**Background**

Installers of office and data-room cabling end fixed shielded cables in a rack, where short patch cords then link them to switches. They need a 1U, 24-port Cat6 shielded patch panel that they can wire with the tools they already carry. The maker is a connector factory with a sheet-metal shop. It has no welding line, and assembly staff may not solder by hand.

**Goals**

- 24 shielded RJ45 sockets at the front (IEC 60603-7), each wired to one cable at the rear.
- Cat6 with a plug in place: near-end crosstalk of at least 54 dB at 100 MHz and 46 dB at 250 MHz between all pairs.
- Each socket contact presses on the plug with at least 0.98 N. A latched plug holds against a 50 N pull.
- Wire ends are covered, and can be reached again with a screwdriver alone.
- Less than 0.1 ohm from every cable screen and socket screen to the earth terminal.
- Works cost of no more than 40 euros.

**Constraints**

- 50,000 panels a year.
- Rack to IEC 60297: 1U pitch 44.45 mm, M6 screws on 465.1 x 31.75 mm, and a 450 mm opening for everything behind the face.
- Depth no more than 120 mm from the face; mass no more than 2 kg.
- Cables 5.5 to 7.5 mm across, with solid conductors of AWG 22 to 26 (0.64 to 0.4 mm).
- Wires are driven home with the standard LSA impact tool, which strikes with about 100 N.
- The 24 cables hang on the rear edge with 50 N in all.
- The building's earth lead ends in an M6 ring lug.
- Dry indoor rooms; no sealing needed.

---

**What the brief comes down to**

Three loads matter: 50 N forward on one plug, 100 N down on one wire, and 50 N down at the rear edge. The last acts about 101 mm behind the face, so the panel sees 50 x 101 = 5.05 N·m. Every screen also needs a metal path to one earth terminal.

**Getting 24 ports and their cables into 1U**

1. **Sockets on shared boards.** Separate snap-in modules would need 1.2 million rigid cases a year and 24 cable clamps a panel. Sockets soldered to boards need only a thin foil screen each, and two cables can share a clamp. The cost aim decides for boards.

2. **Three boards of eight ports.** One long board would lose 24 ports to one bad joint. Three equal boards of 140 x 56 mm lose eight. Ports sit 17 mm apart, and the banks 141.3 mm.

3. **Each termination block runs front to rear behind its socket.** It is 33.4 mm long and 5.6 mm wide, which leaves a cable lane of 17 - 5.6 = 11.4 mm. Blocks laid across would fit as two rows of four (134 mm), but the front row's cables would then cross the rear row's slots.

4. **A stepped tray.** The floor lies low under the boards. At the rear it rises to a shelf with its top 13.5 mm above the panel's bottom edge. Clamp screws reach 8.5 mm below that top. On a flat floor, whose top is at 2.7 mm, they would stick out into the next rack position.

5. **Tie fingers cut from the shelf.** A separate tie bar would have 19 mm of the permitted depth and need its own screws. The fingers use 8 mm.

**Carrying the cables without welding**

6. **Front plate: 1.5 mm DC01 steel.** It is folded into a top flange, a bottom flange and side ledges with wings. The tray lies on the ledges, held by six blind rivets with heads sunk flush underneath.

7. **Tray: 1.2 mm galvanised steel.** Its cheeks bolt to two studs in the face, 33 mm above the ledges, so each stud carries 5,050 / 33 / 2 = 77 N. At the riser the shelf sees 50 N x 41 mm / (432 x 1.2² / 6) = 20 MPa. Tray and cover of 2 mm would add about 0.6 kg and break the mass limit.

**One metal path to earth**

8. **The tray stays bare.** Paint would have to be masked at 12 clamps, 18 standoffs and the earth bolt. Bare zinc suits a dry room and saves a coating.

9. **A twin clamp on each pair of cables.** Its arches have a 3.8 mm inside radius for the 7.5 mm cable. With the strap down on the shelf their crowns stand at 4.8 mm, so a 5.5 mm cable is still squeezed.

10. **The cover earths itself.** Eight bare dimples, 0.75 mm high, press up against the top flange. The rear feet are bent 1.5 degrees too far, so the two cover screws spring the dimples into contact.

**A socket that presses hard enough and stays quiet**

11. **Phosphor bronze contacts, 0.4 mm thick.** They are 0.45 mm wide at the plug and widen to 1.3 mm at the heel. With an estimated 1.9 N, a short contact sees 1.9 x 3.4 / 0.012 = 540 MPa where the widening starts. A long one, at 1.45 N, sees about 560 MPa. Both need spring temper.

12. **Two rows of tails.** A 1.3 mm root does not fit a 1.02 mm pitch, so tails alternate 17.5 and 20 mm behind the face. Behind the plug the long arms run 1.8 mm above the short ones, which reduces coupling. Compensation in the board's copper, which is not drawn here, must deal with the rest.

13. **Housing, insert and foil.** A separate insert holds the contacts and slides into closed grooves, so they cannot lift it. The screen is 0.2 mm brass, 16.6 mm wide, which leaves 0.4 mm to the next port. Its two solder legs are staggered by 3 mm; side by side, the 1.3 mm holes of neighbouring ports would overlap.

**Ending a wire in one blow**

14. **Blades at 45 degrees to the wire.** A 3.25 mm blade then takes 2.6 mm of the row. Its 0.33 mm slot is narrower than the thinnest conductor.

15. **The solder joint shares the blow.** The blade's shoulders have about 0.8 mm² on the plastic floor. Alone they would load it with 125 MPa, too much for polycarbonate. The soldered tail, with a perimeter of 2.4 mm, takes the load at 100 / (2.4 x 1.6) = 26 MPa.

**How the pieces are made**

- Front plate, tray and cover: die-blanked, then folded on the brake. This asks for relief notches at fold ends. Plate and cover are powder coated with earth faces masked.
- Clamp, contacts, shield and blade: progressive dies, which suit 600,000 to 9.6 million a year.
- Housing and insert: moulded in glass-filled PBT. Block: moulded in polycarbonate. Housing and block have 0.5 degrees of draft; the housing also needs a slide for its underside.
- Boards: 1.6 mm FR4, wave soldered, so nobody solders by hand.
- Bought: M3 x 12 standoffs, M3 screws, thumb screws, clinch studs, rivets, toothed washers, nuts and the M6 x 14 earth bolt.

**Order of assembly**

1. Press contacts into inserts, snap these into housings with the tips held down under the lip, then fit the shields and fold them shut.
2. Press blades into blocks.
3. Place sockets and blocks on the boards, wave solder and test.
4. Press standoffs into the tray. Clinch the studs into the front plate before it is coated.
5. Rivet the tray to the plate and bolt its cheeks to the studs.
6. Lower each board behind the top flange, slide it forward, drop it and push it into its window. Screw it down.
7. Fit clamps, thumb screws and earth bolt.
8. Slide the cover forward under the flange, fit two screws and test the panel.

**Check against the brief**

- 24 sockets, one cable each: met in number, 3 x 8. The copper that joins each socket to its block is not drawn yet, and the fit to IEC 60603-7 must be gauged before release.
- Crosstalk: to be tested. Estimates for the worst pair are 56.8 dB at 100 MHz and 46.5 dB at 250 MHz with a nominal plug. Plugs at the ends of their range give about 52 and 44 dB, a shortfall. The compensation must be trimmed on the first boards.
- Contact force: to be tested; estimated 1.1 to 1.9 N.
- Plug pull of 50 N: to be tested. The two pegs see about 8 MPa in shear, but the tilting pull on the solder joints is not proven.
- Covered wires, screwdriver access: met, with two screws. The cover lifts off upward, so if the rack position above is full, the four rack screws must come out too.
- Screen to earth under 0.1 ohm: to be tested. The socket screens reach the standoffs only through the boards' copper, so that path must be laid out first.
- Rack fit: met; 43.65 mm high for a pitch of 44.45 mm, 6.8 mm slots for M6 on 465.1 x 31.75 mm, and at least 2.5 mm clear at each side of the opening.
- Depth: met, 109 mm. Mass: met, 1.7 kg.
- Cable sizes: met at both ends. The strap is rigid, so two unequal cables share its force unevenly.
- Conductors: to be tested; blade stress is estimated at 430 MPa when opened to 0.55 mm.
- Punching at 100 N: to be tested. Some blocks stand 25.5 mm sideways from the nearest standoffs, so the board will give.
- Hanging cables: to be tested. The shelf sees only about 20 MPa, but the bending of the flat face beside the rack screws and the sag at the rear are not proven.
- M6 lug: met for lugs up to 1.7 mm thick; with a thicker one the outer nut is not fully on the thread. The buyer must tell us the lug's thickness, or the bolt must be longer.
- No welding or hand soldering: met.
- 50,000 a year: served by dies, moulds and wave soldering.
- Cost: not costed; the sum against 40 euros is due before release. Shared boards, twin clamps, foil screens and the bare tray serve it.

design.py (build123d, millimetres) builds the pieces and their assembly, and ends with product, the parts list, where each made piece names the folder of its shop programs. Its other words: bodies: what moves as one, the first standing still; joins: how the copies of a body hold; joints: a tree, each at 0 in the pose drawn; after: joints that move first; holds_by: the pair that keeps a setting, or hand, or load; lifts_off: kept on by its weight, or free to be pulled out; flexible: thin and springy; stops: copies that meet at the end of a range; order: each copy with the way it comes from, and how far; show: about six seconds of the product at work; stands: false if it is held, hung or bolted down; mounted: what a wall, door or bench holds; set: formed after fitting; comes_out: pulls right out; part_of: the larger machine; yearly: how many are made in a year; spec: the ratings, loads, sizes and flows of such a product; tools: tool points with their payload.

FILE: design.py
"""19-inch 1U shielded Cat6 patch panel, 24 ports."""
from math import cos, radians, sin, tan

from build123d import *


# Front plate: rack 19 1U, IEC 60297
PANEL_W, PANEL_H, PANEL_T, PANEL_R, CORNER_R = 482.6, 43.65, 1.5, 1.0, 1.5
RACK_X, RACK_Z, SLOT_L, SLOT_W = 465.1, 31.75, 11.5, 6.8
BANK_PITCH, PORT_PITCH = 141.3, 17.0  # three banks of eight
WINDOW_W, WINDOW_H, WINDOW_Z = 136.6, 13.9, 23.05
FLANGE_X, FLANGE_Y = 209.5, 13.0
RELIEF_W, RELIEF_H, RELIEF_R = 1.5, 3.25, 0.7  # notches at the ends of the folds
BODY_X = 221.0
WING_FRONT, WING_REAR, WING_H, SLOPE_Y = 4.5, 72.0, 30.0, 27.5
LEDGE_X, LEDGE_Y, FOLD_X = 203.0, 20.0, 216.0  # ledges under the tray
RIVET_D, RIVET_HOLE, RIVET_HEAD, RIVET_CONE, RIVET_X, RIVET_YS = 3.0, 3.2, 6.0, 120.0, 210.5, (22.0, 48.0)
SILL_RIVET_Y = 12.0  # two more tie the tray's floor to the bottom flange
STUD_X, STUD_Z, TIE_WASHER_H = 212.7, 34.5, 0.4  # flush studs that tie the top of the tray to the face

# Tray
SHEET_T, SHEET_R, EDGE_R = 1.2, 1.2, 1.0
SHELF_Z, SHELF_Y, DEPTH = 13.5, 72.5, 109.0
TRAY_X, TRAY_FRONT, CHEEK_REAR, CHEEK_Z, RISER_Y = 219.2, 2.6, 55.0, 39.0, 59.0
TIE_X, TIE_Y, TIE_Z, ADJUST = 209.7, 4.5, 19.0, 1.0  # front tabs of the cheeks; travel in slotted holes
FINGER_Y, FINGER_W, FINGER_HEAD_W, FINGER_HEAD_L = 101.0, 9.0, 13.5, 3.0  # tie fingers
EARTH_X, EARTH_Y, EARTH_HOLE, LUG_W, LUG_Y = 216.0, 99.0, 6.4, 13.0, 105.5  # M6 earth bolt
EARTH_L, WASHER_D, WASHER_H, NUT_H = 14.0, 11.0, 0.7, 5.2
M3, M3_PITCH, M3_CLEAR, COLLAR_H = 3.0, 0.5, 3.4, 1.1  # tapped collars
STANDOFF_D, STANDOFF_H = 4.2, 12.0

# Cover
COVER_Z, SIDE_Z, COVER_REAR, SEAM = 41.4, 36.0, 77.0, 1.0
COVER_FRONT, REAR_WALL_X, EXIT_X, EXIT_Z = 3.0, 217.0, 214.0, 23.0  # cable exits
FOOT_W, FOOT_REAR, FOOT_SCREW_Y, COVER_SCREW_L = 12.0, 88.5, 83.0, 5.0
DIMPLE_D, DIMPLE_Y, DIMPLE_PITCH, FOOT_FREE = 2.0, 8.0, 55.0, 1.5  # the feet spring bare dimples against the top flange

# Twin screen clamp for cables of 5.5 to 7.5, drawn down finger-tight
CLAMP_T, CLAMP_R, CLAMP_W, CLAMP_Y, CLAMP_LIFT = 1.5, 0.8, 12.0, 69.0, 5.0
ARCH_X, ARCH_R, CROWN_Z, ARCH_ANGLE = 9.3, 3.8, 4.8, 70.0
THUMB_L, THUMB_D, THUMB_H, NECK_D, NECK_H = 10.0, 7.0, 6.0, 5.5, 5.0
CABLE_X = -8.0  # each cable runs into the lane beside its block

# Circuit board
BOARD_W, BOARD_T, BOARD_FRONT, BOARD_REAR, SCREW_L = 140.0, 1.6, 2.0, 58.0, 6.0
BOARD_SCREWS = [(i * 3 * PORT_PITCH, y) for i in (-1, 0, 1) for y in (27.0, 51.0)]
SCREW_HOLE, PEG_HOLE, TAIL_HOLE, BLADE_HOLE, LEG_HOLE, TAIL_Z = 3.2, 2.2, 0.85, 1.1, 1.3, -2.6

# Jack: RJ45, IEC 60603-7, latch upward; y from the panel's face, z from the board
JACK_W, JACK_H, JACK_REAR, JACK_R, CHIN, DRAFT = 16.1, 14.2, 22.4, 0.4, 1.5, 0.5
MOUTH_W, MOUTH_H, FLOOR = 11.9, 6.8, 2.9
LATCH_W, LATCH_Z, LEVER_W, LEVER_Z = 6.3, 11.3, 4.06, 13.0
CATCH_Y, STOP_Y, NOSE_Z, CORE_R = 2.4, 9.2, 5.5, 0.25  # a latched plug has 0.9 of end play
CHAMBER_Y, CHAMBER_W, CHAMBER_Z = 10.5, 13.6, 13.1
POCKET_X, POCKET_Y, POCKET_Z, POCKET_W, POCKET_H = 5.45, 1.4, 11.85, 2.5, 2.2  # coring
GROOVE_W, GROOVE_H, GROOVE_Y = 13.0, 3.4, 6.5  # room for the shield's tabs
PEG_X, PEG_Y, PEG_D, PEG_L, PEG_TAPER = 6.6, 7.0, 2.6, 3.4, 5.0  # diamond pegs, which enter before the tails
SLIT_W, SLIT_Y, SLIT_MOUTH, SLIT_LEAD, LIP_Y, LIP_Z = 0.55, 2.8, 0.75, 0.6, 4.0, 2.2  # a slit for each contact's tip
COMB_Y, COMB_Z = 5.2, 1.5  # the teeth are short, so that they fill; a pressed contact's ramp stays between them

# Contact insert
RAIL_Y, RAIL_W, RAIL_H, RAIL_PLAY, INSERT_H = 7.0, 10.4, 6.0, 0.1, 2.0
TONGUE_W, TONGUE_H, TONGUE_Z = 12.0, 0.9, 1.4
BARB_X, BARB_Y, BARB_L, PLAY = 5.7, 20.0, 2.5, 0.2

# Contacts, of spring temper: their tips press up under the lip, and each presses on a plug's blade with 1.1 to 1.9 N
CONTACT_T, CONTACT_W, CONTACT_R, CONTACT_PITCH, ROOT_W = 0.4, 0.45, 1.2, 1.02, 1.3
TIP_Y, RAMP, KNEE_Y, KNEE_Z, VALLEY_Y, VALLEY_Z = 3.1, 35.0, 7.3, 4.1, 9.8, 3.4
# Behind the plug the long contacts run higher than the short ones, so that the arms add little crosstalk.
SHORT_Y, SHORT_TAPER_Y, LONG_Y, LONG_TAPER_Y, LONG_RISE = 17.5, 11.0, 20.0, 12.2, 1.8
SHORT_FREE, LONG_FREE = 2.5, 7.5  # preload: degrees by which a free arm stands higher than it sits
SEAT_PLAY, TOOTH, TOOTH_Z, POINT_L = 0.05, 0.13, 0.7, 0.5  # barbs and points on the tails of contacts and blades

# Jack shield
FOIL_T, FOIL_R, SHIELD_W, SKIRT_Z = 0.2, 0.2, 16.6, 1.6
FLAP_X, FLAP_GAP, FLAP_Z, FOLD_GAP = 6.4, 0.2, 13.2, 0.8
TAB_H, TAB_L, TAB_LEAN = 3.0, 5.8, 3.8  # the tips stand 0.25 into the plug's way
BACK_W, LEG_W, LEGS = 15.0, 1.0, [(-1, 11.5), (1, 14.5)]  # rear flap and solder legs

# LSA punch-down block and blade for AWG 22 to 26
BLOCK_Y, BLOCK_W, BLOCK_L, BLOCK_H, BLOCK_FLOOR = 40.4, 5.6, 33.4, 16.2, 1.6
PAIR_PITCH, WIRE_PITCH, CELL, VENT_W, VENT_H = 8.0, 3.9, 2.7, 2.2, 0.4
WIRE_SLOT, WIRE_Z, FUNNEL_W, FUNNEL_H = 1.5, 11.0, 2.2, 1.2
RIB_GAP, RIB_T = 0.8, 0.5  # thin ribs bite into the insulation
BLADE_T, BLADE_W, BLADE_Z, BLADE_TAIL_W, BLADE_ANGLE = 0.4, 3.25, 14.4, 0.8, 45.0
# A wire meets the slot askew and twists the jaws against the corners of their cell; the eye eases their root.
JAW_GAP, EYE_D, EYE_Z, VEE_W, VEE_H = 0.33, 0.9, 3.4, 1.7, 1.4

# Places
BANK_XS = [i * BANK_PITCH for i in (-1, 0, 1)]
JACK_XS = [(i - 3.5) * PORT_PITCH for i in range(8)]
PORT_XS = [bank + x for bank in BANK_XS for x in JACK_XS]
CABLE_XS = [x + CABLE_X for x in PORT_XS]
CLAMP_XS = [x + PORT_PITCH / 2 for x in CABLE_XS[::2]]
FOOT_XS = [CABLE_X + side * BANK_PITCH / 2 for side in (-1, 1)]
DIMPLE_XS = [(i - 3.5) * DIMPLE_PITCH for i in range(8)]
DIMPLE_H = PANEL_H - PANEL_T - COVER_Z
STANDOFFS = [(bank + x, y) for bank in BANK_XS for x, y in BOARD_SCREWS]
TAILS = [((3.5 - i) * CONTACT_PITCH, (SHORT_Y, LONG_Y)[i % 2]) for i in range(8)]  # pins 1 to 8
WIRE_YS = [(pair - 1.5) * PAIR_PITCH + side * WIRE_PITCH / 2 for pair in range(4) for side in (-1, 1)]
SHIELD_LEGS = [(side * (SHIELD_W - FOIL_T) / 2, y) for side, y in LEGS]
BOARD_Z = PANEL_T + STANDOFF_H + BOARD_T
RIVETS = [(side * x, y) for side in (-1, 1) for x, y in [(BANK_PITCH / 2, SILL_RIVET_Y), *[(RIVET_X, y) for y in RIVET_YS]]]
STUD_XS = [-STUD_X, STUD_X]
SLOPE_END = SLOPE_Y + WING_H - SHELF_Z
SHIELD_H = JACK_H + FOIL_T
MOUTH_Z = FLOOR + MOUTH_H / 2
TAB_X = (MOUTH_W + FOIL_T) / 2
TOE_ARM = ARCH_R + CLAMP_T / 2
TOE = (ARCH_X - TOE_ARM * sin(radians(ARCH_ANGLE)), CROWN_Z - ARCH_R + TOE_ARM * cos(radians(ARCH_ANGLE)))
LAND_X = TOE[0] - (TOE[1] - CLAMP_T / 2) / tan(radians(ARCH_ANGLE))


def tail(width, root_w, seat_z):
    """One edge of a solder tail, from its point up to the barb that holds it in its seat."""
    shoulder = [(width / 2, seat_z)] * (root_w > width)
    return [(width / 4, TAIL_Z), (width / 2, TAIL_Z + POINT_L), *shoulder,
            (root_w / 2, seat_z), (root_w / 2 + TOOTH, seat_z + TOOTH_Z), (root_w / 2, seat_z + TOOTH_Z)]


def contact_line(tail_y, rise):
    """Middle line (y, z) of a contact as it sits: tail, heel, arm, valley, knee, ramp and tip."""
    arm_z, tip_z = VALLEY_Z + rise, LIP_Z - CONTACT_T / 2
    step = [(VALLEY_Y + rise, arm_z)] if rise else []
    return [(tail_y, TAIL_Z), (tail_y, arm_z), *step, (VALLEY_Y, VALLEY_Z), (KNEE_Y, KNEE_Z),
            (KNEE_Y - (KNEE_Z - tip_z) / tan(radians(RAMP)), tip_z), (TIP_Y, tip_z)]


# Outlines: (u, v) or (u, v, corner radius)
FACE = [(FLANGE_X, PANEL_H - PANEL_T - PANEL_R), (FLANGE_X, PANEL_H - RELIEF_H, RELIEF_R),
        (FLANGE_X + RELIEF_W, PANEL_H - RELIEF_H, RELIEF_R), (FLANGE_X + RELIEF_W, PANEL_H, RELIEF_R),
        (PANEL_W / 2, PANEL_H, CORNER_R), (PANEL_W / 2, 0, CORNER_R), (FOLD_X + RELIEF_W, 0, RELIEF_R),
        (FOLD_X + RELIEF_W, RELIEF_H, RELIEF_R), (FOLD_X, RELIEF_H, RELIEF_R), (FOLD_X, PANEL_T + PANEL_R)]
WING = [(WING_FRONT, RELIEF_H), (WING_FRONT, WING_H, EDGE_R), (SLOPE_Y, WING_H, EDGE_R),
        (SLOPE_END, SHELF_Z, EDGE_R), (WING_REAR, SHELF_Z, EDGE_R), (WING_REAR, RELIEF_H)]
CHEEK = [(TRAY_FRONT, TIE_Z - RELIEF_W), (TIE_Y, TIE_Z - RELIEF_W), (TIE_Y, CHEEK_Z), (CHEEK_REAR, CHEEK_Z, 3 * EDGE_R)]
COVER_SIDE = [(PANEL_T, SIDE_Z), (PANEL_T, WING_H, EDGE_R), (SLOPE_Y + SEAM, WING_H, EDGE_R),
              (SLOPE_END + SEAM, SHELF_Z, EDGE_R), (COVER_REAR, SHELF_Z, EDGE_R), (COVER_REAR, SIDE_Z)]
FINGER = [(FINGER_W / 2, FINGER_Y, EDGE_R), (FINGER_W / 2, DEPTH - FINGER_HEAD_L, EDGE_R),
          (FINGER_HEAD_W / 2, DEPTH - FINGER_HEAD_L, EDGE_R), (FINGER_HEAD_W / 2, DEPTH, EDGE_R)]
SHELF_SIDE = [(BODY_X, SHELF_Y, EDGE_R), (FOLD_X, SHELF_Y, EDGE_R)]
LUG = [(EARTH_X - LUG_W / 2, FINGER_Y, EDGE_R), (EARTH_X - LUG_W / 2, LUG_Y, 2 * EDGE_R), (EARTH_X + LUG_W / 2, LUG_Y, 3 * EDGE_R)]
FLAP = [(FLAP_X, FLOOR + MOUTH_H + FLAP_GAP), (LATCH_W / 2 + FLAP_GAP, FLOOR + MOUTH_H + FLAP_GAP),
        (LATCH_W / 2 + FLAP_GAP, LATCH_Z + FLAP_GAP), (LEVER_W / 2 + FLAP_GAP, LATCH_Z + FLAP_GAP),
        (LEVER_W / 2 + FLAP_GAP, FLAP_Z)]
BLADE = [*tail(BLADE_TAIL_W, BLADE_TAIL_W, VENT_H), (BLADE_TAIL_W / 2, BLOCK_FLOOR),
         (BLADE_W / 2, BLOCK_FLOOR, BLADE_T / 2), (BLADE_W / 2, BLADE_Z, BLADE_T / 2)]
JAW = [(VEE_W / 2, BLADE_Z), (JAW_GAP / 2, BLADE_Z - VEE_H), (JAW_GAP / 2, EYE_Z)]


def mirrored(half):
    """The same corners on the other side of u = 0, in the opposite order."""
    return [(-u, *rest) for u, *rest in reversed(half)]


def shelf_edge():
    """Rear edge of the shelf from left to right: 24 tie fingers and the earth lug."""
    fingers = [(x + u, v, r) for x in CABLE_XS for u, v, r in mirrored(FINGER)[::-1] + FINGER[::-1]]
    return mirrored(SHELF_SIDE) + [(-BODY_X, FINGER_Y, 3 * EDGE_R)] + fingers + LUG + SHELF_SIDE


def outline(corners):
    """Sketch of a polygon with rounded corners."""
    with BuildSketch(mode=Mode.PRIVATE) as sketch:
        with BuildLine():
            Polyline([c[:2] for c in corners], close=True)
        make_face()
        for radius in {c[2] for c in corners if len(c) > 2}:
            spots = [Vector(c[:2]) for c in corners if c[2:] == (radius,)]
            fillet([v for v in sketch.vertices() if any((Vector(v) - s).length < 1e-6 for s in spots)], radius)
    return sketch.sketch


def folded(middle, thickness, radius):
    """Section of folded sheet, from its middle line and inside radius."""
    with BuildSketch(mode=Mode.PRIVATE) as sketch:
        with BuildLine():
            FilletPolyline(middle, radius=radius + thickness / 2)
        trace(line_width=thickness)
    return sketch.sketch


def across(y):
    """Sketch plane (x, z) at a depth y; it faces the front."""
    return Plane.XZ.offset(-y)


def make_front_plate():
    mid = PANEL_T / 2
    with BuildPart() as part:
        with BuildSketch(across(PANEL_T)):
            add(outline(FACE + mirrored(FACE)))
            with Locations((0, PANEL_H / 2)), GridLocations(RACK_X, RACK_Z, 2, 2):
                SlotOverall(SLOT_L, SLOT_W, mode=Mode.SUBTRACT)
            with Locations([(x, WINDOW_Z) for x in BANK_XS]):
                RectangleRounded(WINDOW_W, WINDOW_H, EDGE_R, mode=Mode.SUBTRACT)
            with Locations([(x, STUD_Z) for x in STUD_XS]):
                Circle(M3 / 2, mode=Mode.SUBTRACT)
        extrude(amount=PANEL_T, dir=(0, -1, 0))
        with BuildSketch(Plane.YZ):  # top flange
            add(folded([(mid, PANEL_H - RELIEF_H), (mid, PANEL_H - mid), (FLANGE_Y, PANEL_H - mid)], PANEL_T, PANEL_R))
        extrude(amount=FLANGE_X, both=True)
        with BuildSketch(Plane.YZ):  # bottom flange
            add(folded([(mid, RELIEF_H), (mid, mid), (LEDGE_Y, mid)], PANEL_T, PANEL_R))
        extrude(amount=FOLD_X, both=True)
        with BuildSketch(across(WING_REAR)):  # side ledge
            add(folded([(LEDGE_X, mid), (BODY_X - mid, mid), (BODY_X - mid, RELIEF_H)], PANEL_T, PANEL_R))
        ledge = extrude(amount=WING_REAR - WING_FRONT)
        with BuildSketch(Plane.YZ.offset(BODY_X - PANEL_T)):  # wing
            add(outline(WING))
        wing = extrude(amount=PANEL_T, dir=(1, 0, 0))
        mirror([ledge, wing], Plane.YZ)
        fillet([e for e in part.edges().filter_by(Axis.Z) if abs(abs(e.center().X) - LEDGE_X) < 0.01], 3 * EDGE_R)
        with Locations([Location((x, y, 0), (180, 0, 0)) for x, y in RIVETS]):
            CounterSinkHole(RIVET_HOLE / 2, RIVET_HEAD / 2, PANEL_T, RIVET_CONE)
    return part.part


def make_tray():
    mid, floor_z = SHEET_T / 2, PANEL_T + SHEET_T / 2
    collars = [(x, CLAMP_Y) for x in CLAMP_XS] + [(x, FOOT_SCREW_Y) for x in FOOT_XS]
    with BuildPart() as part:
        with BuildSketch(Plane.YZ):  # floor, riser and the start of the shelf
            add(folded([(TRAY_FRONT, floor_z), (RISER_Y + mid, floor_z), (RISER_Y + mid, SHELF_Z - mid),
                        (CLAMP_Y, SHELF_Z - mid)], SHEET_T, SHEET_R))
        extrude(amount=FOLD_X, both=True)
        with BuildSketch(Plane.XY.offset(SHELF_Z)):
            add(outline([(-FOLD_X, CLAMP_Y), *shelf_edge(), (FOLD_X, CLAMP_Y)]))
            with Locations((EARTH_X, EARTH_Y)):
                Circle(EARTH_HOLE / 2, mode=Mode.SUBTRACT)
        extrude(amount=SHEET_T, dir=(0, 0, -1))
        with BuildSketch(across(CHEEK_REAR)):
            add(folded([(FOLD_X, floor_z), (TRAY_X - mid, floor_z), (TRAY_X - mid, SHELF_Z)], SHEET_T, SHEET_R))
        fold = extrude(amount=CHEEK_REAR - TRAY_FRONT)
        with BuildSketch(Plane.YZ.offset(TRAY_X)):  # cheek: it carries the tray and guides the cover
            add(outline([(TRAY_FRONT, SHELF_Z), *CHEEK, (CHEEK_REAR, SHELF_Z)]))
        cheek = extrude(amount=SHEET_T, dir=(-1, 0, 0))
        with BuildSketch(Plane.XY.offset(TIE_Z)):  # tab that is bolted to the face
            add(folded([(TRAY_X - mid, TIE_Y), (TRAY_X - mid, PANEL_T + mid), (TIE_X, PANEL_T + mid)], SHEET_T, SHEET_R))
        tab = extrude(amount=CHEEK_Z - TIE_Z, dir=(0, 0, 1))
        mirror([fold, cheek, tab], Plane.YZ)
        with BuildSketch(across(TIE_Y)), Locations([(x, STUD_Z) for x in STUD_XS]):
            SlotCenterToCenter(ADJUST, M3_CLEAR, rotation=90)
        extrude(amount=TIE_Y, mode=Mode.SUBTRACT)
        with BuildSketch(Plane.XY.offset(SHELF_Z - SHEET_T)):
            with Locations(collars):
                Circle((M3 + SHEET_T) / 2)
        extrude(amount=-COLLAR_H)
        with BuildSketch():
            with Locations(collars):
                Circle(M3 / 2)
            with Locations(STANDOFFS):
                Circle(STANDOFF_D / 2)
            with Locations(RIVETS):
                Circle(RIVET_HOLE / 2)
        extrude(amount=SHELF_Z, mode=Mode.SUBTRACT)
    return part.part


def make_cover():
    mid = SHEET_T / 2
    top_z, wall_y = COVER_Z - mid, COVER_REAR - mid
    side_rear = COVER_REAR - SHEET_R - SHEET_T
    with BuildPart() as part:
        with BuildSketch(across(COVER_REAR)):  # top and its side folds
            add(folded([(mid - BODY_X, SIDE_Z), (mid - BODY_X, top_z), (BODY_X - mid, top_z),
                        (BODY_X - mid, SIDE_Z)], SHEET_T, SHEET_R))
        extrude(amount=COVER_REAR - PANEL_T)
        with BuildSketch(Plane.YZ.offset(BODY_X - SHEET_T)):
            add(outline(COVER_SIDE))
        mirror(extrude(amount=SHEET_T, dir=(1, 0, 0)), Plane.YZ)
        with BuildSketch():  # set back under the flange; cleared for the rear fold
            Rectangle(2 * (FLANGE_X + RELIEF_W), 2 * COVER_FRONT)
            with Locations((0, COVER_REAR)):
                Rectangle(2 * (REAR_WALL_X + SHEET_T), 2 * (COVER_REAR - side_rear + mid))
        extrude(amount=COVER_Z, mode=Mode.SUBTRACT)
        with BuildSketch(Plane.YZ):  # rear wall
            add(folded([(side_rear - mid, top_z), (wall_y, top_z), (wall_y, EXIT_Z)], SHEET_T, SHEET_R))
        extrude(amount=REAR_WALL_X, both=True)
        with Locations([(side * (EXIT_X + REAR_WALL_X) / 2, wall_y, (EXIT_Z + SHELF_Z) / 2) for side in (-1, 1)]):
            Box(REAR_WALL_X - EXIT_X, SHEET_T, EXIT_Z - SHELF_Z)
        for x in FOOT_XS:
            with BuildSketch(Plane.YZ.offset(x)):
                add(folded([(wall_y, EXIT_Z), (wall_y, SHELF_Z + mid), (FOOT_REAR, SHELF_Z + mid)], SHEET_T, SHEET_R))
            extrude(amount=FOOT_W / 2, both=True)
        fillet(part.edges().filter_by(Axis.Z).group_by(Axis.Y)[-1], 3 * EDGE_R)
        fillet([e for e in part.edges().filter_by(Axis.Y) if abs(e.center().Z - EXIT_Z) < 0.01], 3 * EDGE_R)
        with BuildSketch(Plane.XY.offset(SHELF_Z)), Locations([(x, FOOT_SCREW_Y) for x in FOOT_XS]):
            SlotCenterToCenter(ADJUST, M3_CLEAR, rotation=90)
        extrude(amount=SHEET_T, mode=Mode.SUBTRACT)
        for z, mode in (COVER_Z, Mode.ADD), (COVER_Z - SHEET_T, Mode.SUBTRACT):
            with Locations([(x, DIMPLE_Y, z + DIMPLE_H / 2) for x in DIMPLE_XS]):
                Cone(DIMPLE_D / 2 + DIMPLE_H, DIMPLE_D / 2, DIMPLE_H, mode=mode)
    return part.part


def make_clamp():
    mid = CLAMP_T / 2
    with BuildPart() as part:
        with BuildSketch(Plane.XZ):
            with BuildLine():
                FilletPolyline((0, mid), (LAND_X, mid), TOE, radius=CLAMP_R + mid)
                ThreePointArc(TOE, (ARCH_X, CROWN_Z + mid), (2 * ARCH_X - TOE[0], TOE[1]))
            trace(line_width=CLAMP_T)
        extrude(amount=CLAMP_W / 2, both=True)
        mirror(about=Plane.YZ)
        Hole(M3_CLEAR / 2)
    return part.part

def make_board():
    with BuildPart() as part:
        with BuildSketch():
            with Locations((0, (BOARD_FRONT + BOARD_REAR) / 2)):
                Rectangle(BOARD_W, BOARD_REAR - BOARD_FRONT)
            with Locations(BOARD_SCREWS):
                Circle(SCREW_HOLE / 2, mode=Mode.SUBTRACT)
            for hole, spots in [(TAIL_HOLE, TAILS), (LEG_HOLE, SHIELD_LEGS), (PEG_HOLE, [(-PEG_X, PEG_Y), (PEG_X, PEG_Y)]),
                                (BLADE_HOLE, [(0, BLOCK_Y + y) for y in WIRE_YS])]:
                with Locations([(port + x, y) for port in JACK_XS for x, y in spots]):
                    Circle(hole / 2, mode=Mode.SUBTRACT)
        extrude(amount=BOARD_T)
    return part.part


def rail(play=0):
    """The insert's way into the housing: a tongue on each side runs in a closed groove, drafted along its length."""
    with BuildPart(mode=Mode.PRIVATE) as part:
        for width, height, z in (RAIL_W, 2 * RAIL_H, 0), (TONGUE_W, TONGUE_H, TONGUE_Z):
            with BuildSketch(across(RAIL_Y)), Locations((0, z)):
                Rectangle(width - play, height - play)
            extrude(amount=JACK_REAR - RAIL_Y, dir=(0, 1, 0), taper=-DRAFT)
    return part.part


def plug_room():
    """The mouth of the jack, as deep as the catch, the tabs' grooves and the plug's stop."""
    with BuildPart(mode=Mode.PRIVATE) as part:
        for y, width, height in (STOP_Y, MOUTH_W, MOUTH_H), (GROOVE_Y, GROOVE_W, GROOVE_H):
            with BuildSketch(across(y)), Locations((0, MOUTH_Z)):
                Rectangle(width, height)
            extrude(amount=y - FOIL_T, taper=-DRAFT)
        with BuildSketch(across(CATCH_Y)), Locations((0, MOUTH_Z)):
            for width, top in (LATCH_W, LATCH_Z), (LEVER_W, LEVER_Z):
                Rectangle(width, top - MOUTH_Z, align=(Align.CENTER, Align.MIN))
        extrude(amount=CATCH_Y - FOIL_T)
    return part.part


def underside_room():
    """The step over the window's sill, the notches for the insert's barbs, and the well with the slits, which end under a lip."""
    slit = [(SLIT_W / 2, LIP_Y), (SLIT_W / 2, COMB_Y - SLIT_LEAD), (SLIT_MOUTH / 2, COMB_Y)]
    with BuildPart(mode=Mode.PRIVATE) as part:
        Box(SHIELD_W, BOARD_FRONT, CHIN, align=(Align.CENTER, Align.MIN, Align.MIN))
        with Locations((0, BARB_Y + PLAY, 0)):
            Box(2 * BARB_X + PLAY, BARB_L + 2 * PLAY, TONGUE_Z, align=(Align.CENTER, Align.MAX, Align.MIN))
        with BuildSketch(), Locations([(x, 0) for x, _ in TAILS]):
            Polygon(slit + mirrored(slit), align=None)
        extrude(amount=FLOOR)
        for y, height in (SLIT_Y, COMB_Z), (COMB_Y, FLOOR):
            with Locations((0, y)):
                Box(2 * TAILS[0][0] + SLIT_MOUTH, RAIL_Y - y, height, align=(Align.CENTER, Align.MIN, Align.MIN))
        with Locations([(x, SLIT_Y) for x, _ in TAILS]):
            Box(SLIT_W, LIP_Y - SLIT_Y, LIP_Z, align=(Align.CENTER, Align.MIN, Align.MIN))
    return part.part


def make_jack_housing():
    with BuildPart() as part:
        with BuildSketch(across(FOIL_T)) as face:
            with Locations((0, -JACK_R)):
                Rectangle(JACK_W, JACK_H + JACK_R, align=(Align.CENTER, Align.MIN))
            fillet(face.vertices().group_by(Axis.Y)[-1], JACK_R)
        extrude(amount=JACK_REAR - FOIL_T, dir=(0, 1, 0), taper=DRAFT)
        chamfer(part.faces().sort_by(Axis.Y)[0].edges(), FOIL_R)
        split(bisect_by=Plane.XY)
        add(underside_room(), mode=Mode.SUBTRACT)
        add(plug_room(), mode=Mode.SUBTRACT)
        add(rail(), mode=Mode.SUBTRACT)
        for y, width, low, high in (CATCH_Y, LATCH_W, NOSE_Z, LEVER_Z), (CHAMBER_Y, CHAMBER_W, FLOOR, CHAMBER_Z):
            with BuildSketch(across(y)), Locations((0, (low + high) / 2)):
                RectangleRounded(width, high - low, CORE_R)
            extrude(amount=JACK_REAR - y, dir=(0, 1, 0), taper=-DRAFT, mode=Mode.SUBTRACT)
        with BuildSketch(across(POCKET_Y)), Locations((-POCKET_X, POCKET_Z), (POCKET_X, POCKET_Z)):
            RectangleRounded(POCKET_W, POCKET_H, CORE_R)
        extrude(amount=CHAMBER_Y - POCKET_Y, dir=(0, 1, 0), taper=-DRAFT, mode=Mode.SUBTRACT)
        with BuildSketch(), Locations((-PEG_X, PEG_Y), (PEG_X, PEG_Y)):
            RegularPolygon(PEG_D / 2, 4)  # its corners crush in the board's hole
        extrude(amount=PEG_L, dir=(0, 0, -1), taper=PEG_TAPER)
    return part.part


def make_insert():
    with BuildPart() as part:
        add(rail(RAIL_PLAY))
        split(bisect_by=Plane.XY)
        split(bisect_by=Plane.XY.offset(INSERT_H), keep=Keep.BOTTOM)
        with BuildSketch():  # barbs: the housing's walls spring apart and snap shut behind them
            barb = [((RAIL_W - RAIL_PLAY) / 2, BARB_Y - BARB_L), (BARB_X, BARB_Y - BARB_L / 4), (BARB_X, BARB_Y)]
            Polygon(barb + mirrored(barb), align=None)
        extrude(amount=TONGUE_Z)
        with BuildSketch(), Locations(TAILS):  # seats, without play in the way that the contacts bend
            Rectangle(ROOT_W + SEAT_PLAY, CONTACT_T)
        extrude(amount=INSERT_H, mode=Mode.SUBTRACT)
    return part.part


def make_contact(tail_y, taper_y, rise):
    """A cantilever that widens toward its heel, where it is bent most."""
    plan = [(CONTACT_W / 2, 0), (CONTACT_W / 2, taper_y), (ROOT_W / 2, tail_y - CONTACT_R - CONTACT_T / 2), (ROOT_W / 2, JACK_REAR)]
    edge = tail(CONTACT_W, ROOT_W, 0)
    with BuildPart() as part:
        with BuildSketch(Plane.YZ):
            add(folded(contact_line(tail_y, rise), CONTACT_T, CONTACT_R))
        extrude(amount=ROOT_W, both=True)
        with BuildSketch():
            Polygon(plan + mirrored(plan), align=None)
        extrude(amount=JACK_H, mode=Mode.INTERSECT)
        with BuildSketch(across(tail_y)):
            Polygon(edge + mirrored(edge), align=None)
        extrude(amount=CONTACT_T / 2, both=True)
    return part.part


def make_short_contact():
    return make_contact(SHORT_Y, SHORT_TAPER_Y, 0)


def make_long_contact():
    return make_contact(LONG_Y, LONG_TAPER_Y, LONG_RISE)


def make_shield(open_length=0):
    """With open_length, the rear flap still stands straight out."""
    mid = FOIL_T / 2
    side_x, top_z, rear = SHIELD_W / 2 - mid, SHIELD_H - mid, JACK_REAR - JACK_R
    tab_tip = (TAB_X - TAB_L * sin(radians(TAB_LEAN)), mid + TAB_L * cos(radians(TAB_LEAN)))
    with BuildPart() as part:
        with BuildSketch(across(rear)):
            add(folded([(0, top_z), (side_x, top_z), (side_x, SKIRT_Z)], FOIL_T, FOIL_R))
        extrude(amount=rear - FOLD_GAP)
        with BuildSketch(Plane.XY.offset(SKIRT_Z)):  # front fold
            add(folded([(side_x, FOLD_GAP), (side_x, mid), (FLAP_X, mid)], FOIL_T, FOIL_R))
        extrude(amount=FLAP_Z - SKIRT_Z, dir=(0, 0, 1))
        with BuildSketch(across(FOIL_T)):  # stepped corner round the latch slot
            add(outline(FLAP + [(FLAP_X, FLAP_Z)]))
        extrude(amount=FOIL_T, dir=(0, -1, 0))
        with BuildSketch(Plane.XY.offset(MOUTH_Z)):  # tab that presses on the plug's screen
            add(folded([(FLAP_X, mid), (TAB_X, mid), tab_tip], FOIL_T, FOIL_R))
        extrude(amount=TAB_H / 2, both=True)
        mirror(about=Plane.YZ)
        with Locations([(x, y, (SKIRT_Z + TAIL_Z) / 2) for x, y in SHIELD_LEGS]):
            Box(FOIL_T, LEG_W, SKIRT_Z - TAIL_Z)
        with BuildSketch(Plane.YZ):  # rear flap: it closes the screen; without locking buttons
            if open_length:
                with Locations((rear, top_z)):
                    Rectangle(open_length, FOIL_T, align=(Align.MIN, Align.CENTER))
            else:
                add(folded([(rear, top_z), (JACK_REAR + mid, top_z), (JACK_REAR + mid, SKIRT_Z)], FOIL_T, FOIL_R))
        extrude(amount=BACK_W / 2, both=True)
    return part.part


def vent():
    """The channel under a block, through which the flux of its solder joints escapes."""
    return Box(VENT_W, BLOCK_L, VENT_H, align=(Align.CENTER, Align.CENTER, Align.MIN), mode=Mode.PRIVATE)


def make_block():
    throat_z = BLOCK_H - FUNNEL_H
    with BuildPart() as part:
        with BuildSketch():
            RectangleRounded(BLOCK_W, BLOCK_L, EDGE_R / 2)
        extrude(amount=BLOCK_H, taper=DRAFT)
        add(vent(), mode=Mode.SUBTRACT)
        with BuildSketch(Plane.XY.offset(BLOCK_FLOOR)), Locations([(0, y) for y in WIRE_YS]):
            RectangleRounded(CELL, CELL, CORE_R)  # a blade stands on the diagonal of each cell
        extrude(amount=BLOCK_H, taper=-DRAFT, mode=Mode.SUBTRACT)
        for x, gap in (0, RIB_GAP), (CELL / 2 + RIB_T, WIRE_SLOT):
            slot = [(gap / 2, WIRE_Z), (gap / 2 + (throat_z - WIRE_Z) * tan(radians(DRAFT)), throat_z), (FUNNEL_W / 2, BLOCK_H)]
            with BuildSketch(Plane.YZ.offset(x)), Locations([(y, 0) for y in WIRE_YS]):
                Polygon(slot + mirrored(slot), align=None)
            cut = extrude(amount=BLOCK_W, dir=(1, 0, 0), mode=Mode.PRIVATE)
            add([cut, cut.mirror(Plane.YZ)], mode=Mode.SUBTRACT)
        with BuildSketch(), Locations([(0, y) for y in WIRE_YS]):
            Rectangle(BLADE_TAIL_W + SEAT_PLAY, BLADE_T + SEAT_PLAY, rotation=BLADE_ANGLE)
        extrude(amount=BLOCK_FLOOR, mode=Mode.SUBTRACT)
    return part.part


def make_blade():
    with BuildPart() as part:
        with BuildSketch(Plane.XZ):
            add(outline(BLADE + JAW + mirrored(BLADE + JAW)))
            with Locations((0, EYE_Z)):
                Circle(EYE_D / 2, mode=Mode.SUBTRACT)
        extrude(amount=BLADE_T / 2, both=True)
    return part.part


def make_thumb_screw():
    """Without its knurl"""
    with BuildPart() as part:
        for d, z, height in (M3, -THUMB_L, THUMB_L), (NECK_D, 0, NECK_H), (THUMB_D, NECK_H, THUMB_H):
            with Locations((0, 0, z)):
                Cylinder(d / 2, height, align=(Align.CENTER, Align.CENTER, Align.MIN))
        chamfer(part.edges().sort_by(Axis.Z)[-1], EDGE_R / 2)
    return part.part


def make_screw(d, length, head_d, head_h):
    """ISO 7045 pan head."""
    with BuildPart() as part:
        with BuildSketch():
            Circle(head_d / 2)
        extrude(amount=head_h)
        fillet(part.edges().sort_by(Axis.Z)[-1], head_h / 2)
        with Locations((0, 0, head_h)):
            Box(d, d / 4, head_h, mode=Mode.SUBTRACT)
            Box(d / 4, d, head_h, mode=Mode.SUBTRACT)
        Cylinder(d / 2, length, align=(Align.CENTER, Align.CENTER, Align.MAX))
    return part.part


def make_ring(bore, outside, height):
    """Clinch standoff without its sunk head, or serrated washer without its teeth"""
    with BuildPart() as part:
        with BuildSketch():
            Circle(outside / 2)
            Circle(bore / 2, mode=Mode.SUBTRACT)
        extrude(amount=height)
    return part.part


def make_nut(d, flats, height):
    """ISO 4032."""
    with BuildPart() as part:
        Cylinder(flats * 0.6, height, align=(Align.CENTER, Align.CENTER, Align.MIN))
        chamfer(part.edges().filter_by(GeomType.CIRCLE), flats * 0.08)
        with BuildSketch():
            RegularPolygon(flats / 2, 6, major_radius=False)
            Circle(d / 2, mode=Mode.SUBTRACT)
        extrude(amount=height, mode=Mode.INTERSECT)
    return part.part


def make_rivet(d, grip):
    """ISO 15980 countersunk blind rivet, as set."""
    sunk = (RIVET_HEAD - d) / 2 / tan(radians(RIVET_CONE / 2))
    with BuildPart() as part:
        with BuildSketch(Plane.XZ):
            Polygon((0, 0), (RIVET_HEAD / 2, 0), (d / 2, sunk), (d / 2, grip), (0.75 * d, grip), (0.75 * d, grip + d / 3),
                    (d / 2, grip + 2 * d / 3), (0, grip + 2 * d / 3), align=None)
        revolve()
    return part.part


def make_stud(d, length):
    """Flush-head clinch stud, without the head that is sunk in the sheet"""
    with BuildPart() as part:
        Cylinder(d / 2, length, align=(Align.CENTER, Align.CENTER, Align.MIN))
    return part.part


if __name__ == "__main__":
    board, housing, insert, shield = make_board(), make_jack_housing(), make_insert(), make_shield()
    short, long, block, blade, clamp = make_short_contact(), make_long_contact(), make_block(), make_blade(), make_clamp()
    screw, cover_screw = make_screw(M3, SCREW_L, 5.6, 2.4), make_screw(M3, COVER_SCREW_L, 5.6, 2.4)
    thumb_screw = make_thumb_screw()
    stud, tie_washer, tie_nut = make_stud(M3, 8), make_ring(3.2, 6, TIE_WASHER_H), make_nut(M3, 5.5, 2.4)
    standoff, rivet, nut = make_ring(M3, STANDOFF_D, STANDOFF_H), make_rivet(RIVET_D, PANEL_T + SHEET_T), make_nut(6, 10, NUT_H)
    assembly = Compound(children=[
        Location() * make_front_plate(),  # Front plate-1
        Location() * make_tray(),  # Tray-1
        Location() * make_cover(),  # Cover-1
        *[Location((x, y, 0)) * rivet for x, y in RIVETS],  # Rivet
        *[Location((x, 0, STUD_Z), (-90, 0, 0)) * stud for x in STUD_XS],  # Tie stud
        *[Location((x, PANEL_T + SHEET_T, STUD_Z), (-90, 0, 0)) * tie_washer for x in STUD_XS],  # Tie washer
        *[Location((x, PANEL_T + SHEET_T + TIE_WASHER_H, STUD_Z), (-90, 0, 0)) * tie_nut for x in STUD_XS],  # Tie nut
        *[Location((x, y, PANEL_T)) * standoff for x, y in STANDOFFS],  # Standoff
        *[Location((x, 0, BOARD_Z - BOARD_T)) * board for x in BANK_XS],  # Board
        *[Location((x, y, BOARD_Z)) * screw for x, y in STANDOFFS],  # Board screw
        *[Location((x, 0, BOARD_Z)) * housing for x in PORT_XS],  # Jack housing
        *[Location((x, 0, BOARD_Z)) * insert for x in PORT_XS],  # Insert
        *[Location((x + u, 0, BOARD_Z)) * short for x in PORT_XS for u, _ in TAILS[0::2]],  # Short contact
        *[Location((x + u, 0, BOARD_Z)) * long for x in PORT_XS for u, _ in TAILS[1::2]],  # Long contact
        *[Location((x, 0, BOARD_Z)) * shield for x in PORT_XS],  # Shield
        *[Location((x, BLOCK_Y, BOARD_Z)) * block for x in PORT_XS],  # Block
        *[Location((x, BLOCK_Y + y, BOARD_Z), (0, 0, BLADE_ANGLE)) * blade for x in PORT_XS for y in WIRE_YS],  # Blade
        *[Location((x, CLAMP_Y, SHELF_Z)) * clamp for x in CLAMP_XS],  # Clamp
        *[Location((x, CLAMP_Y, SHELF_Z + CLAMP_T)) * thumb_screw for x in CLAMP_XS],  # Clamp screw
        *[Location((x, FOOT_SCREW_Y, SHELF_Z + SHEET_T)) * cover_screw for x in FOOT_XS],  # Cover screw
        Location((EARTH_X, EARTH_Y, SHELF_Z - SHEET_T), (180, 0, 0)) * make_screw(6, EARTH_L, 12, 4.6),  # Earth bolt-1
        Location((EARTH_X, EARTH_Y, SHELF_Z)) * make_ring(EARTH_HOLE, WASHER_D, WASHER_H),  # Earth washer-1
        *[Location((EARTH_X, EARTH_Y, SHELF_Z + WASHER_H + i * NUT_H)) * nut for i in range(2)],  # Earth nut
    ])


def copies(piece, count, index=0):
    """Names of the index-th run of count copies."""
    return [f"{piece}-{index * count + i + 1}" for i in range(count)]


def seated(piece, each, seat, seats, how):
    """Joins of so many copies to each seat."""
    return [[name, f"{seat}-{i + 1}", how] for i in range(seats) for name in copies(piece, each, i)]


UP, DOWN, FRONT, REAR = [0, 0, 1], [0, 0, -1], [0, -1, 0], [0, 1, 0]


def port_steps(n):
    """Builds one jack and one block aside."""
    return [
        {"group": f"insert {n + 1}", "steps": [
            {"put": copies("Insert", 1, n)},
            {"put": copies("Short contact", 4, n) + copies("Long contact", 4, n), "from": UP, "travel": 10}]},
        {"group": f"jack {n + 1}", "steps": [
            {"put": copies("Jack housing", 1, n)},
            {"put": [f"@insert {n + 1}"], "from": REAR, "travel": 23},  # a blade holds the tips down until they are under the lip
            {"put": copies("Shield", 1, n), "from": FRONT, "travel": 38}]},
        {"group": f"block {n + 1}", "steps": [
            {"put": copies("Block", 1, n)},
            {"put": copies("Blade", 8, n), "from": UP, "travel": 22}]}]


def board_steps(n):
    return {"group": f"board {n + 1}", "steps": [
        {"put": copies("Board", 1, n)},
        *[{"put": [f"@{unit} {8 * n + i + 1}" for i in range(8)], "from": UP, "travel": 20} for unit in ("jack", "block")]]}


COVER_TRAVEL = FLANGE_Y - PANEL_T  # out from under the flange; then it lifts off
UNDONE = dict.fromkeys(["left screw", "right screw"], COVER_SCREW_L / M3_PITCH * 360)
SLACKENED = CLAMP_LIFT / M3_PITCH * 360
CLAMPS = list(enumerate(CLAMP_XS, 1))
GREY = "#d3d5d0 paint"
product = {
    "name": "19-inch 1U shielded Cat6 patch panel, 24 ports",
    "yearly": 50000,
    "pieces": {
        "Front plate": {"folder": "front_plate", "material": "steel DC01", "finish": GREY},
        "Tray": {"folder": "tray", "material": "galvanised steel DX51D", "finish": "zinc steel",
                 "threads": [{"male": False, "d": M3, "pitch": M3_PITCH, "from": [x, y, SHELF_Z], "to": [x, y, SHELF_Z - SHEET_T - COLLAR_H]}
                             for xs, y in [(CLAMP_XS, CLAMP_Y), (FOOT_XS, FOOT_SCREW_Y)] for x in xs]},
        "Cover": {"folder": "cover", "material": "galvanised steel DX51D", "finish": GREY},
        "Clamp": {"folder": "clamp", "material": "steel DC01", "finish": "zinc steel"},
        "Board": {"folder": "board", "material": "FR4", "finish": "green plastic"},
        "Jack housing": {"folder": "jack_housing", "material": "PBT-GF30 V0", "finish": "black plastic"},
        "Insert": {"folder": "insert", "material": "PBT-GF30 V0", "finish": "black plastic"},
        # The contacts are gold where the plug touches and tinned at their tails
        "Short contact": {"folder": "short_contact", "material": "phosphor bronze", "finish": "gold", "flexible": True},
        "Long contact": {"folder": "long_contact", "material": "phosphor bronze", "finish": "gold", "flexible": True},
        "Shield": {"folder": "shield", "material": "brass C260", "finish": "nickel", "set": True},
        "Block": {"folder": "block", "material": "PC V0", "finish": "white plastic"},
        "Blade": {"folder": "blade", "material": "phosphor bronze", "finish": "tin"},
        "Rivet": {"bought": "countersunk blind rivet ISO 15980 3x6", "material": "steel", "finish": "zinc steel", "set": True},
        "Tie stud": {"bought": "STUD M3x8", "finish": GREY},  # only its head is coated, with the face
        "Tie washer": {"bought": "serrated lock washer DIN 6798 A M3", "material": "spring steel", "finish": "zinc steel"},
        "Tie nut": {"bought": "ISO4032 M3"},
        "Standoff": {"bought": "STANDOFF M3x12"},
        "Board screw": {"bought": "ISO7045 M3x6"},
        "Clamp screw": {"bought": "knurled thumb screw M3x10, head 7", "material": "steel", "finish": "nickel",
                        "threads": [{"male": True, "d": M3, "pitch": M3_PITCH, "from": [0, 0, 0], "to": [0, 0, -THUMB_L]}]},
        "Cover screw": {"bought": "ISO7045 M3x5"},
        "Earth bolt": {"bought": "ISO7045 M6x14", "finish": "zinc steel"},
        "Earth washer": {"bought": "serrated lock washer DIN 6798 A M6", "material": "spring steel", "finish": "zinc steel"},
        "Earth nut": {"bought": "ISO4032 M6", "finish": "zinc steel"}},
    "bodies": {"frame": ["Front plate-1", "Tray-1"], "cover": ["Cover-1"],
               "left screw": ["Cover screw-1"], "right screw": ["Cover screw-2"], "earth nut": ["Earth nut-2"],
               **{f"{name.lower()} {n}": [f"{name}-{n}"] for name in ("Clamp", "Clamp screw") for n, _ in CLAMPS}},

    "joins": [
        *seated("Rivet", len(RIVETS), "Tray", 1, "stake"),  # blind rivets, upset by their mandrels
        *seated("Tie stud", 2, "Front plate", 1, "press"), *seated("Standoff", 18, "Tray", 1, "press"),  # clinched
        *seated("Shield", 1, "Jack housing", 24, "crimp"),  # folded shut round the housing
        *seated("Insert", 1, "Jack housing", 24, "snap"), *seated("Blade", 8, "Block", 24, "press"),
        *seated("Short contact", 4, "Insert", 24, "press"), *seated("Long contact", 4, "Insert", 24, "press"),
        *seated("Short contact", 32, "Board", 3, "solder"), *seated("Long contact", 32, "Board", 3, "solder"),
        *seated("Blade", 64, "Board", 3, "solder"), *seated("Shield", 8, "Board", 3, "solder"),
        *seated("Jack housing", 8, "Board", 3, "press")],
    "joints": [
        *[{"name": name, "type": "screw", "on": "frame", "moves": name, "at": [x, FOOT_SCREW_Y, SHELF_Z], "axis": UP,
           "pitch": M3_PITCH, "range": [0, turn], "comes_out": True} for (name, turn), x in zip(UNDONE.items(), FOOT_XS)],
        {"name": "cover", "type": "slide", "on": "frame", "moves": "cover", "at": [0, COVER_REAR, SHELF_Z], "axis": REAR,
         "range": [0, COVER_TRAVEL], "after": UNDONE, "lifts_off": True},
        *[{"name": f"clamp screw {n}", "type": "screw", "on": "frame", "moves": f"clamp screw {n}", "at": [x, CLAMP_Y, SHELF_Z],
           "axis": UP, "pitch": M3_PITCH, "range": [0, (THUMB_L - CLAMP_T) / M3_PITCH * 360], "comes_out": True} for n, x in CLAMPS],
        *[{"name": f"clamp {n}", "type": "slide", "on": "frame", "moves": f"clamp {n}", "at": [x, CLAMP_Y, SHELF_Z], "axis": UP,
           "range": [0, CLAMP_LIFT], "after": {f"clamp screw {n}": SLACKENED},
           "holds_by": "load"} for n, x in CLAMPS],  # it rides on its two cables, and its screw draws it down on them
        {"name": "earth nut", "type": "screw", "on": "frame", "moves": "earth nut", "at": [EARTH_X, EARTH_Y, SHELF_Z], "axis": UP,
         "pitch": 1, "range": [0, (EARTH_L - SHEET_T - WASHER_H - NUT_H) * 360], "comes_out": True}],  # clamps the earth lead's lug
    "stops": [{"joint": "cover", "at": 0, "between": ["Cover-1", "Front plate-1"]},
              *[{"joint": f"clamp {n}", "at": at, "between": [f"Clamp-{n}", stop]}
                for n, _ in CLAMPS for at, stop in [(0, "Tray-1"), (CLAMP_LIFT, f"Clamp screw-{n}")]]],
    "order": [
        *[step for n in range(24) for step in port_steps(n)],
        *[board_steps(n) for n in range(3)],
        {"group": "tray", "steps": [{"put": ["Tray-1"]}, {"put": copies("Standoff", 18), "from": DOWN, "travel": 16}]},
        {"put": ["Front plate-1"]},
        {"put": copies("Tie stud", 2), "from": FRONT, "travel": 10},
        {"put": ["@tray"], "from": REAR, "travel": 75},
        {"put": copies("Rivet", len(RIVETS)), "from": DOWN, "travel": 8},
        *[{"put": copies(name, 2), "from": REAR, "travel": 15} for name in ("Tie washer", "Tie nut")],
        {"put": [f"@board {n + 1}" for n in range(3)], "path": [[0, 2, 0], [0, 0, 4], [0, 14, 0], [0, 0, 30]]},
        {"put": copies("Board screw", 18), "from": UP, "travel": 35},
        {"put": copies("Clamp", 12), "from": UP, "travel": 20},
        {"put": copies("Clamp screw", 12), "from": UP, "travel": 20},
        {"put": ["Earth bolt-1"], "from": DOWN, "travel": 20},
        *[{"put": [name], "from": UP, "travel": 20} for name in ["Earth washer-1", *copies("Earth nut", 2)]],
        {"put": ["Cover-1"], "path": [[0, 12, 0], [0, 0, 35]]},
        {"put": copies("Cover screw", 2), "from": UP, "travel": 35}],
    "show": [{"move": UNDONE, "seconds": 1.5}, {"move": {"cover": COVER_TRAVEL}, "seconds": 1.5},
             {"move": {"cover": 0}, "seconds": 1.5}, {"move": dict.fromkeys(UNDONE, 0), "seconds": 1.5}],
    "stands": False, "mounted": ["Front plate-1"], "part_of": "19-inch rack",
    "spec": {"size": [PANEL_W, DEPTH, PANEL_H], "grams": 1700, "watts": 0,
             "mates": [["Front plate-1", "rack 19 1U"], ["Jack housing-1", "RJ45 jack"], ["Earth bolt-1", "M6"]],
             "loads": [{"on": "Jack housing-12", "newtons": 50, "way": FRONT},  # pull on a latched plug
                       {"on": "Block-11", "newtons": 100, "way": DOWN},  # punch-down tool
                       {"on": "Tray-1", "newtons": 50, "way": DOWN, "at": [0, FINGER_Y, SHELF_Z]}],  # 24 hanging cables
             "swap": {"pull": FRONT, "grip": "Front plate-1", "tools": True},  # the rack's four screws come out first
             "amps": {"Short contact-1": 1.5, "Long contact-1": 1.5, "Blade-1": 1.5}},  # rating; IEEE 802.3at draws 0.3 A a contact
}
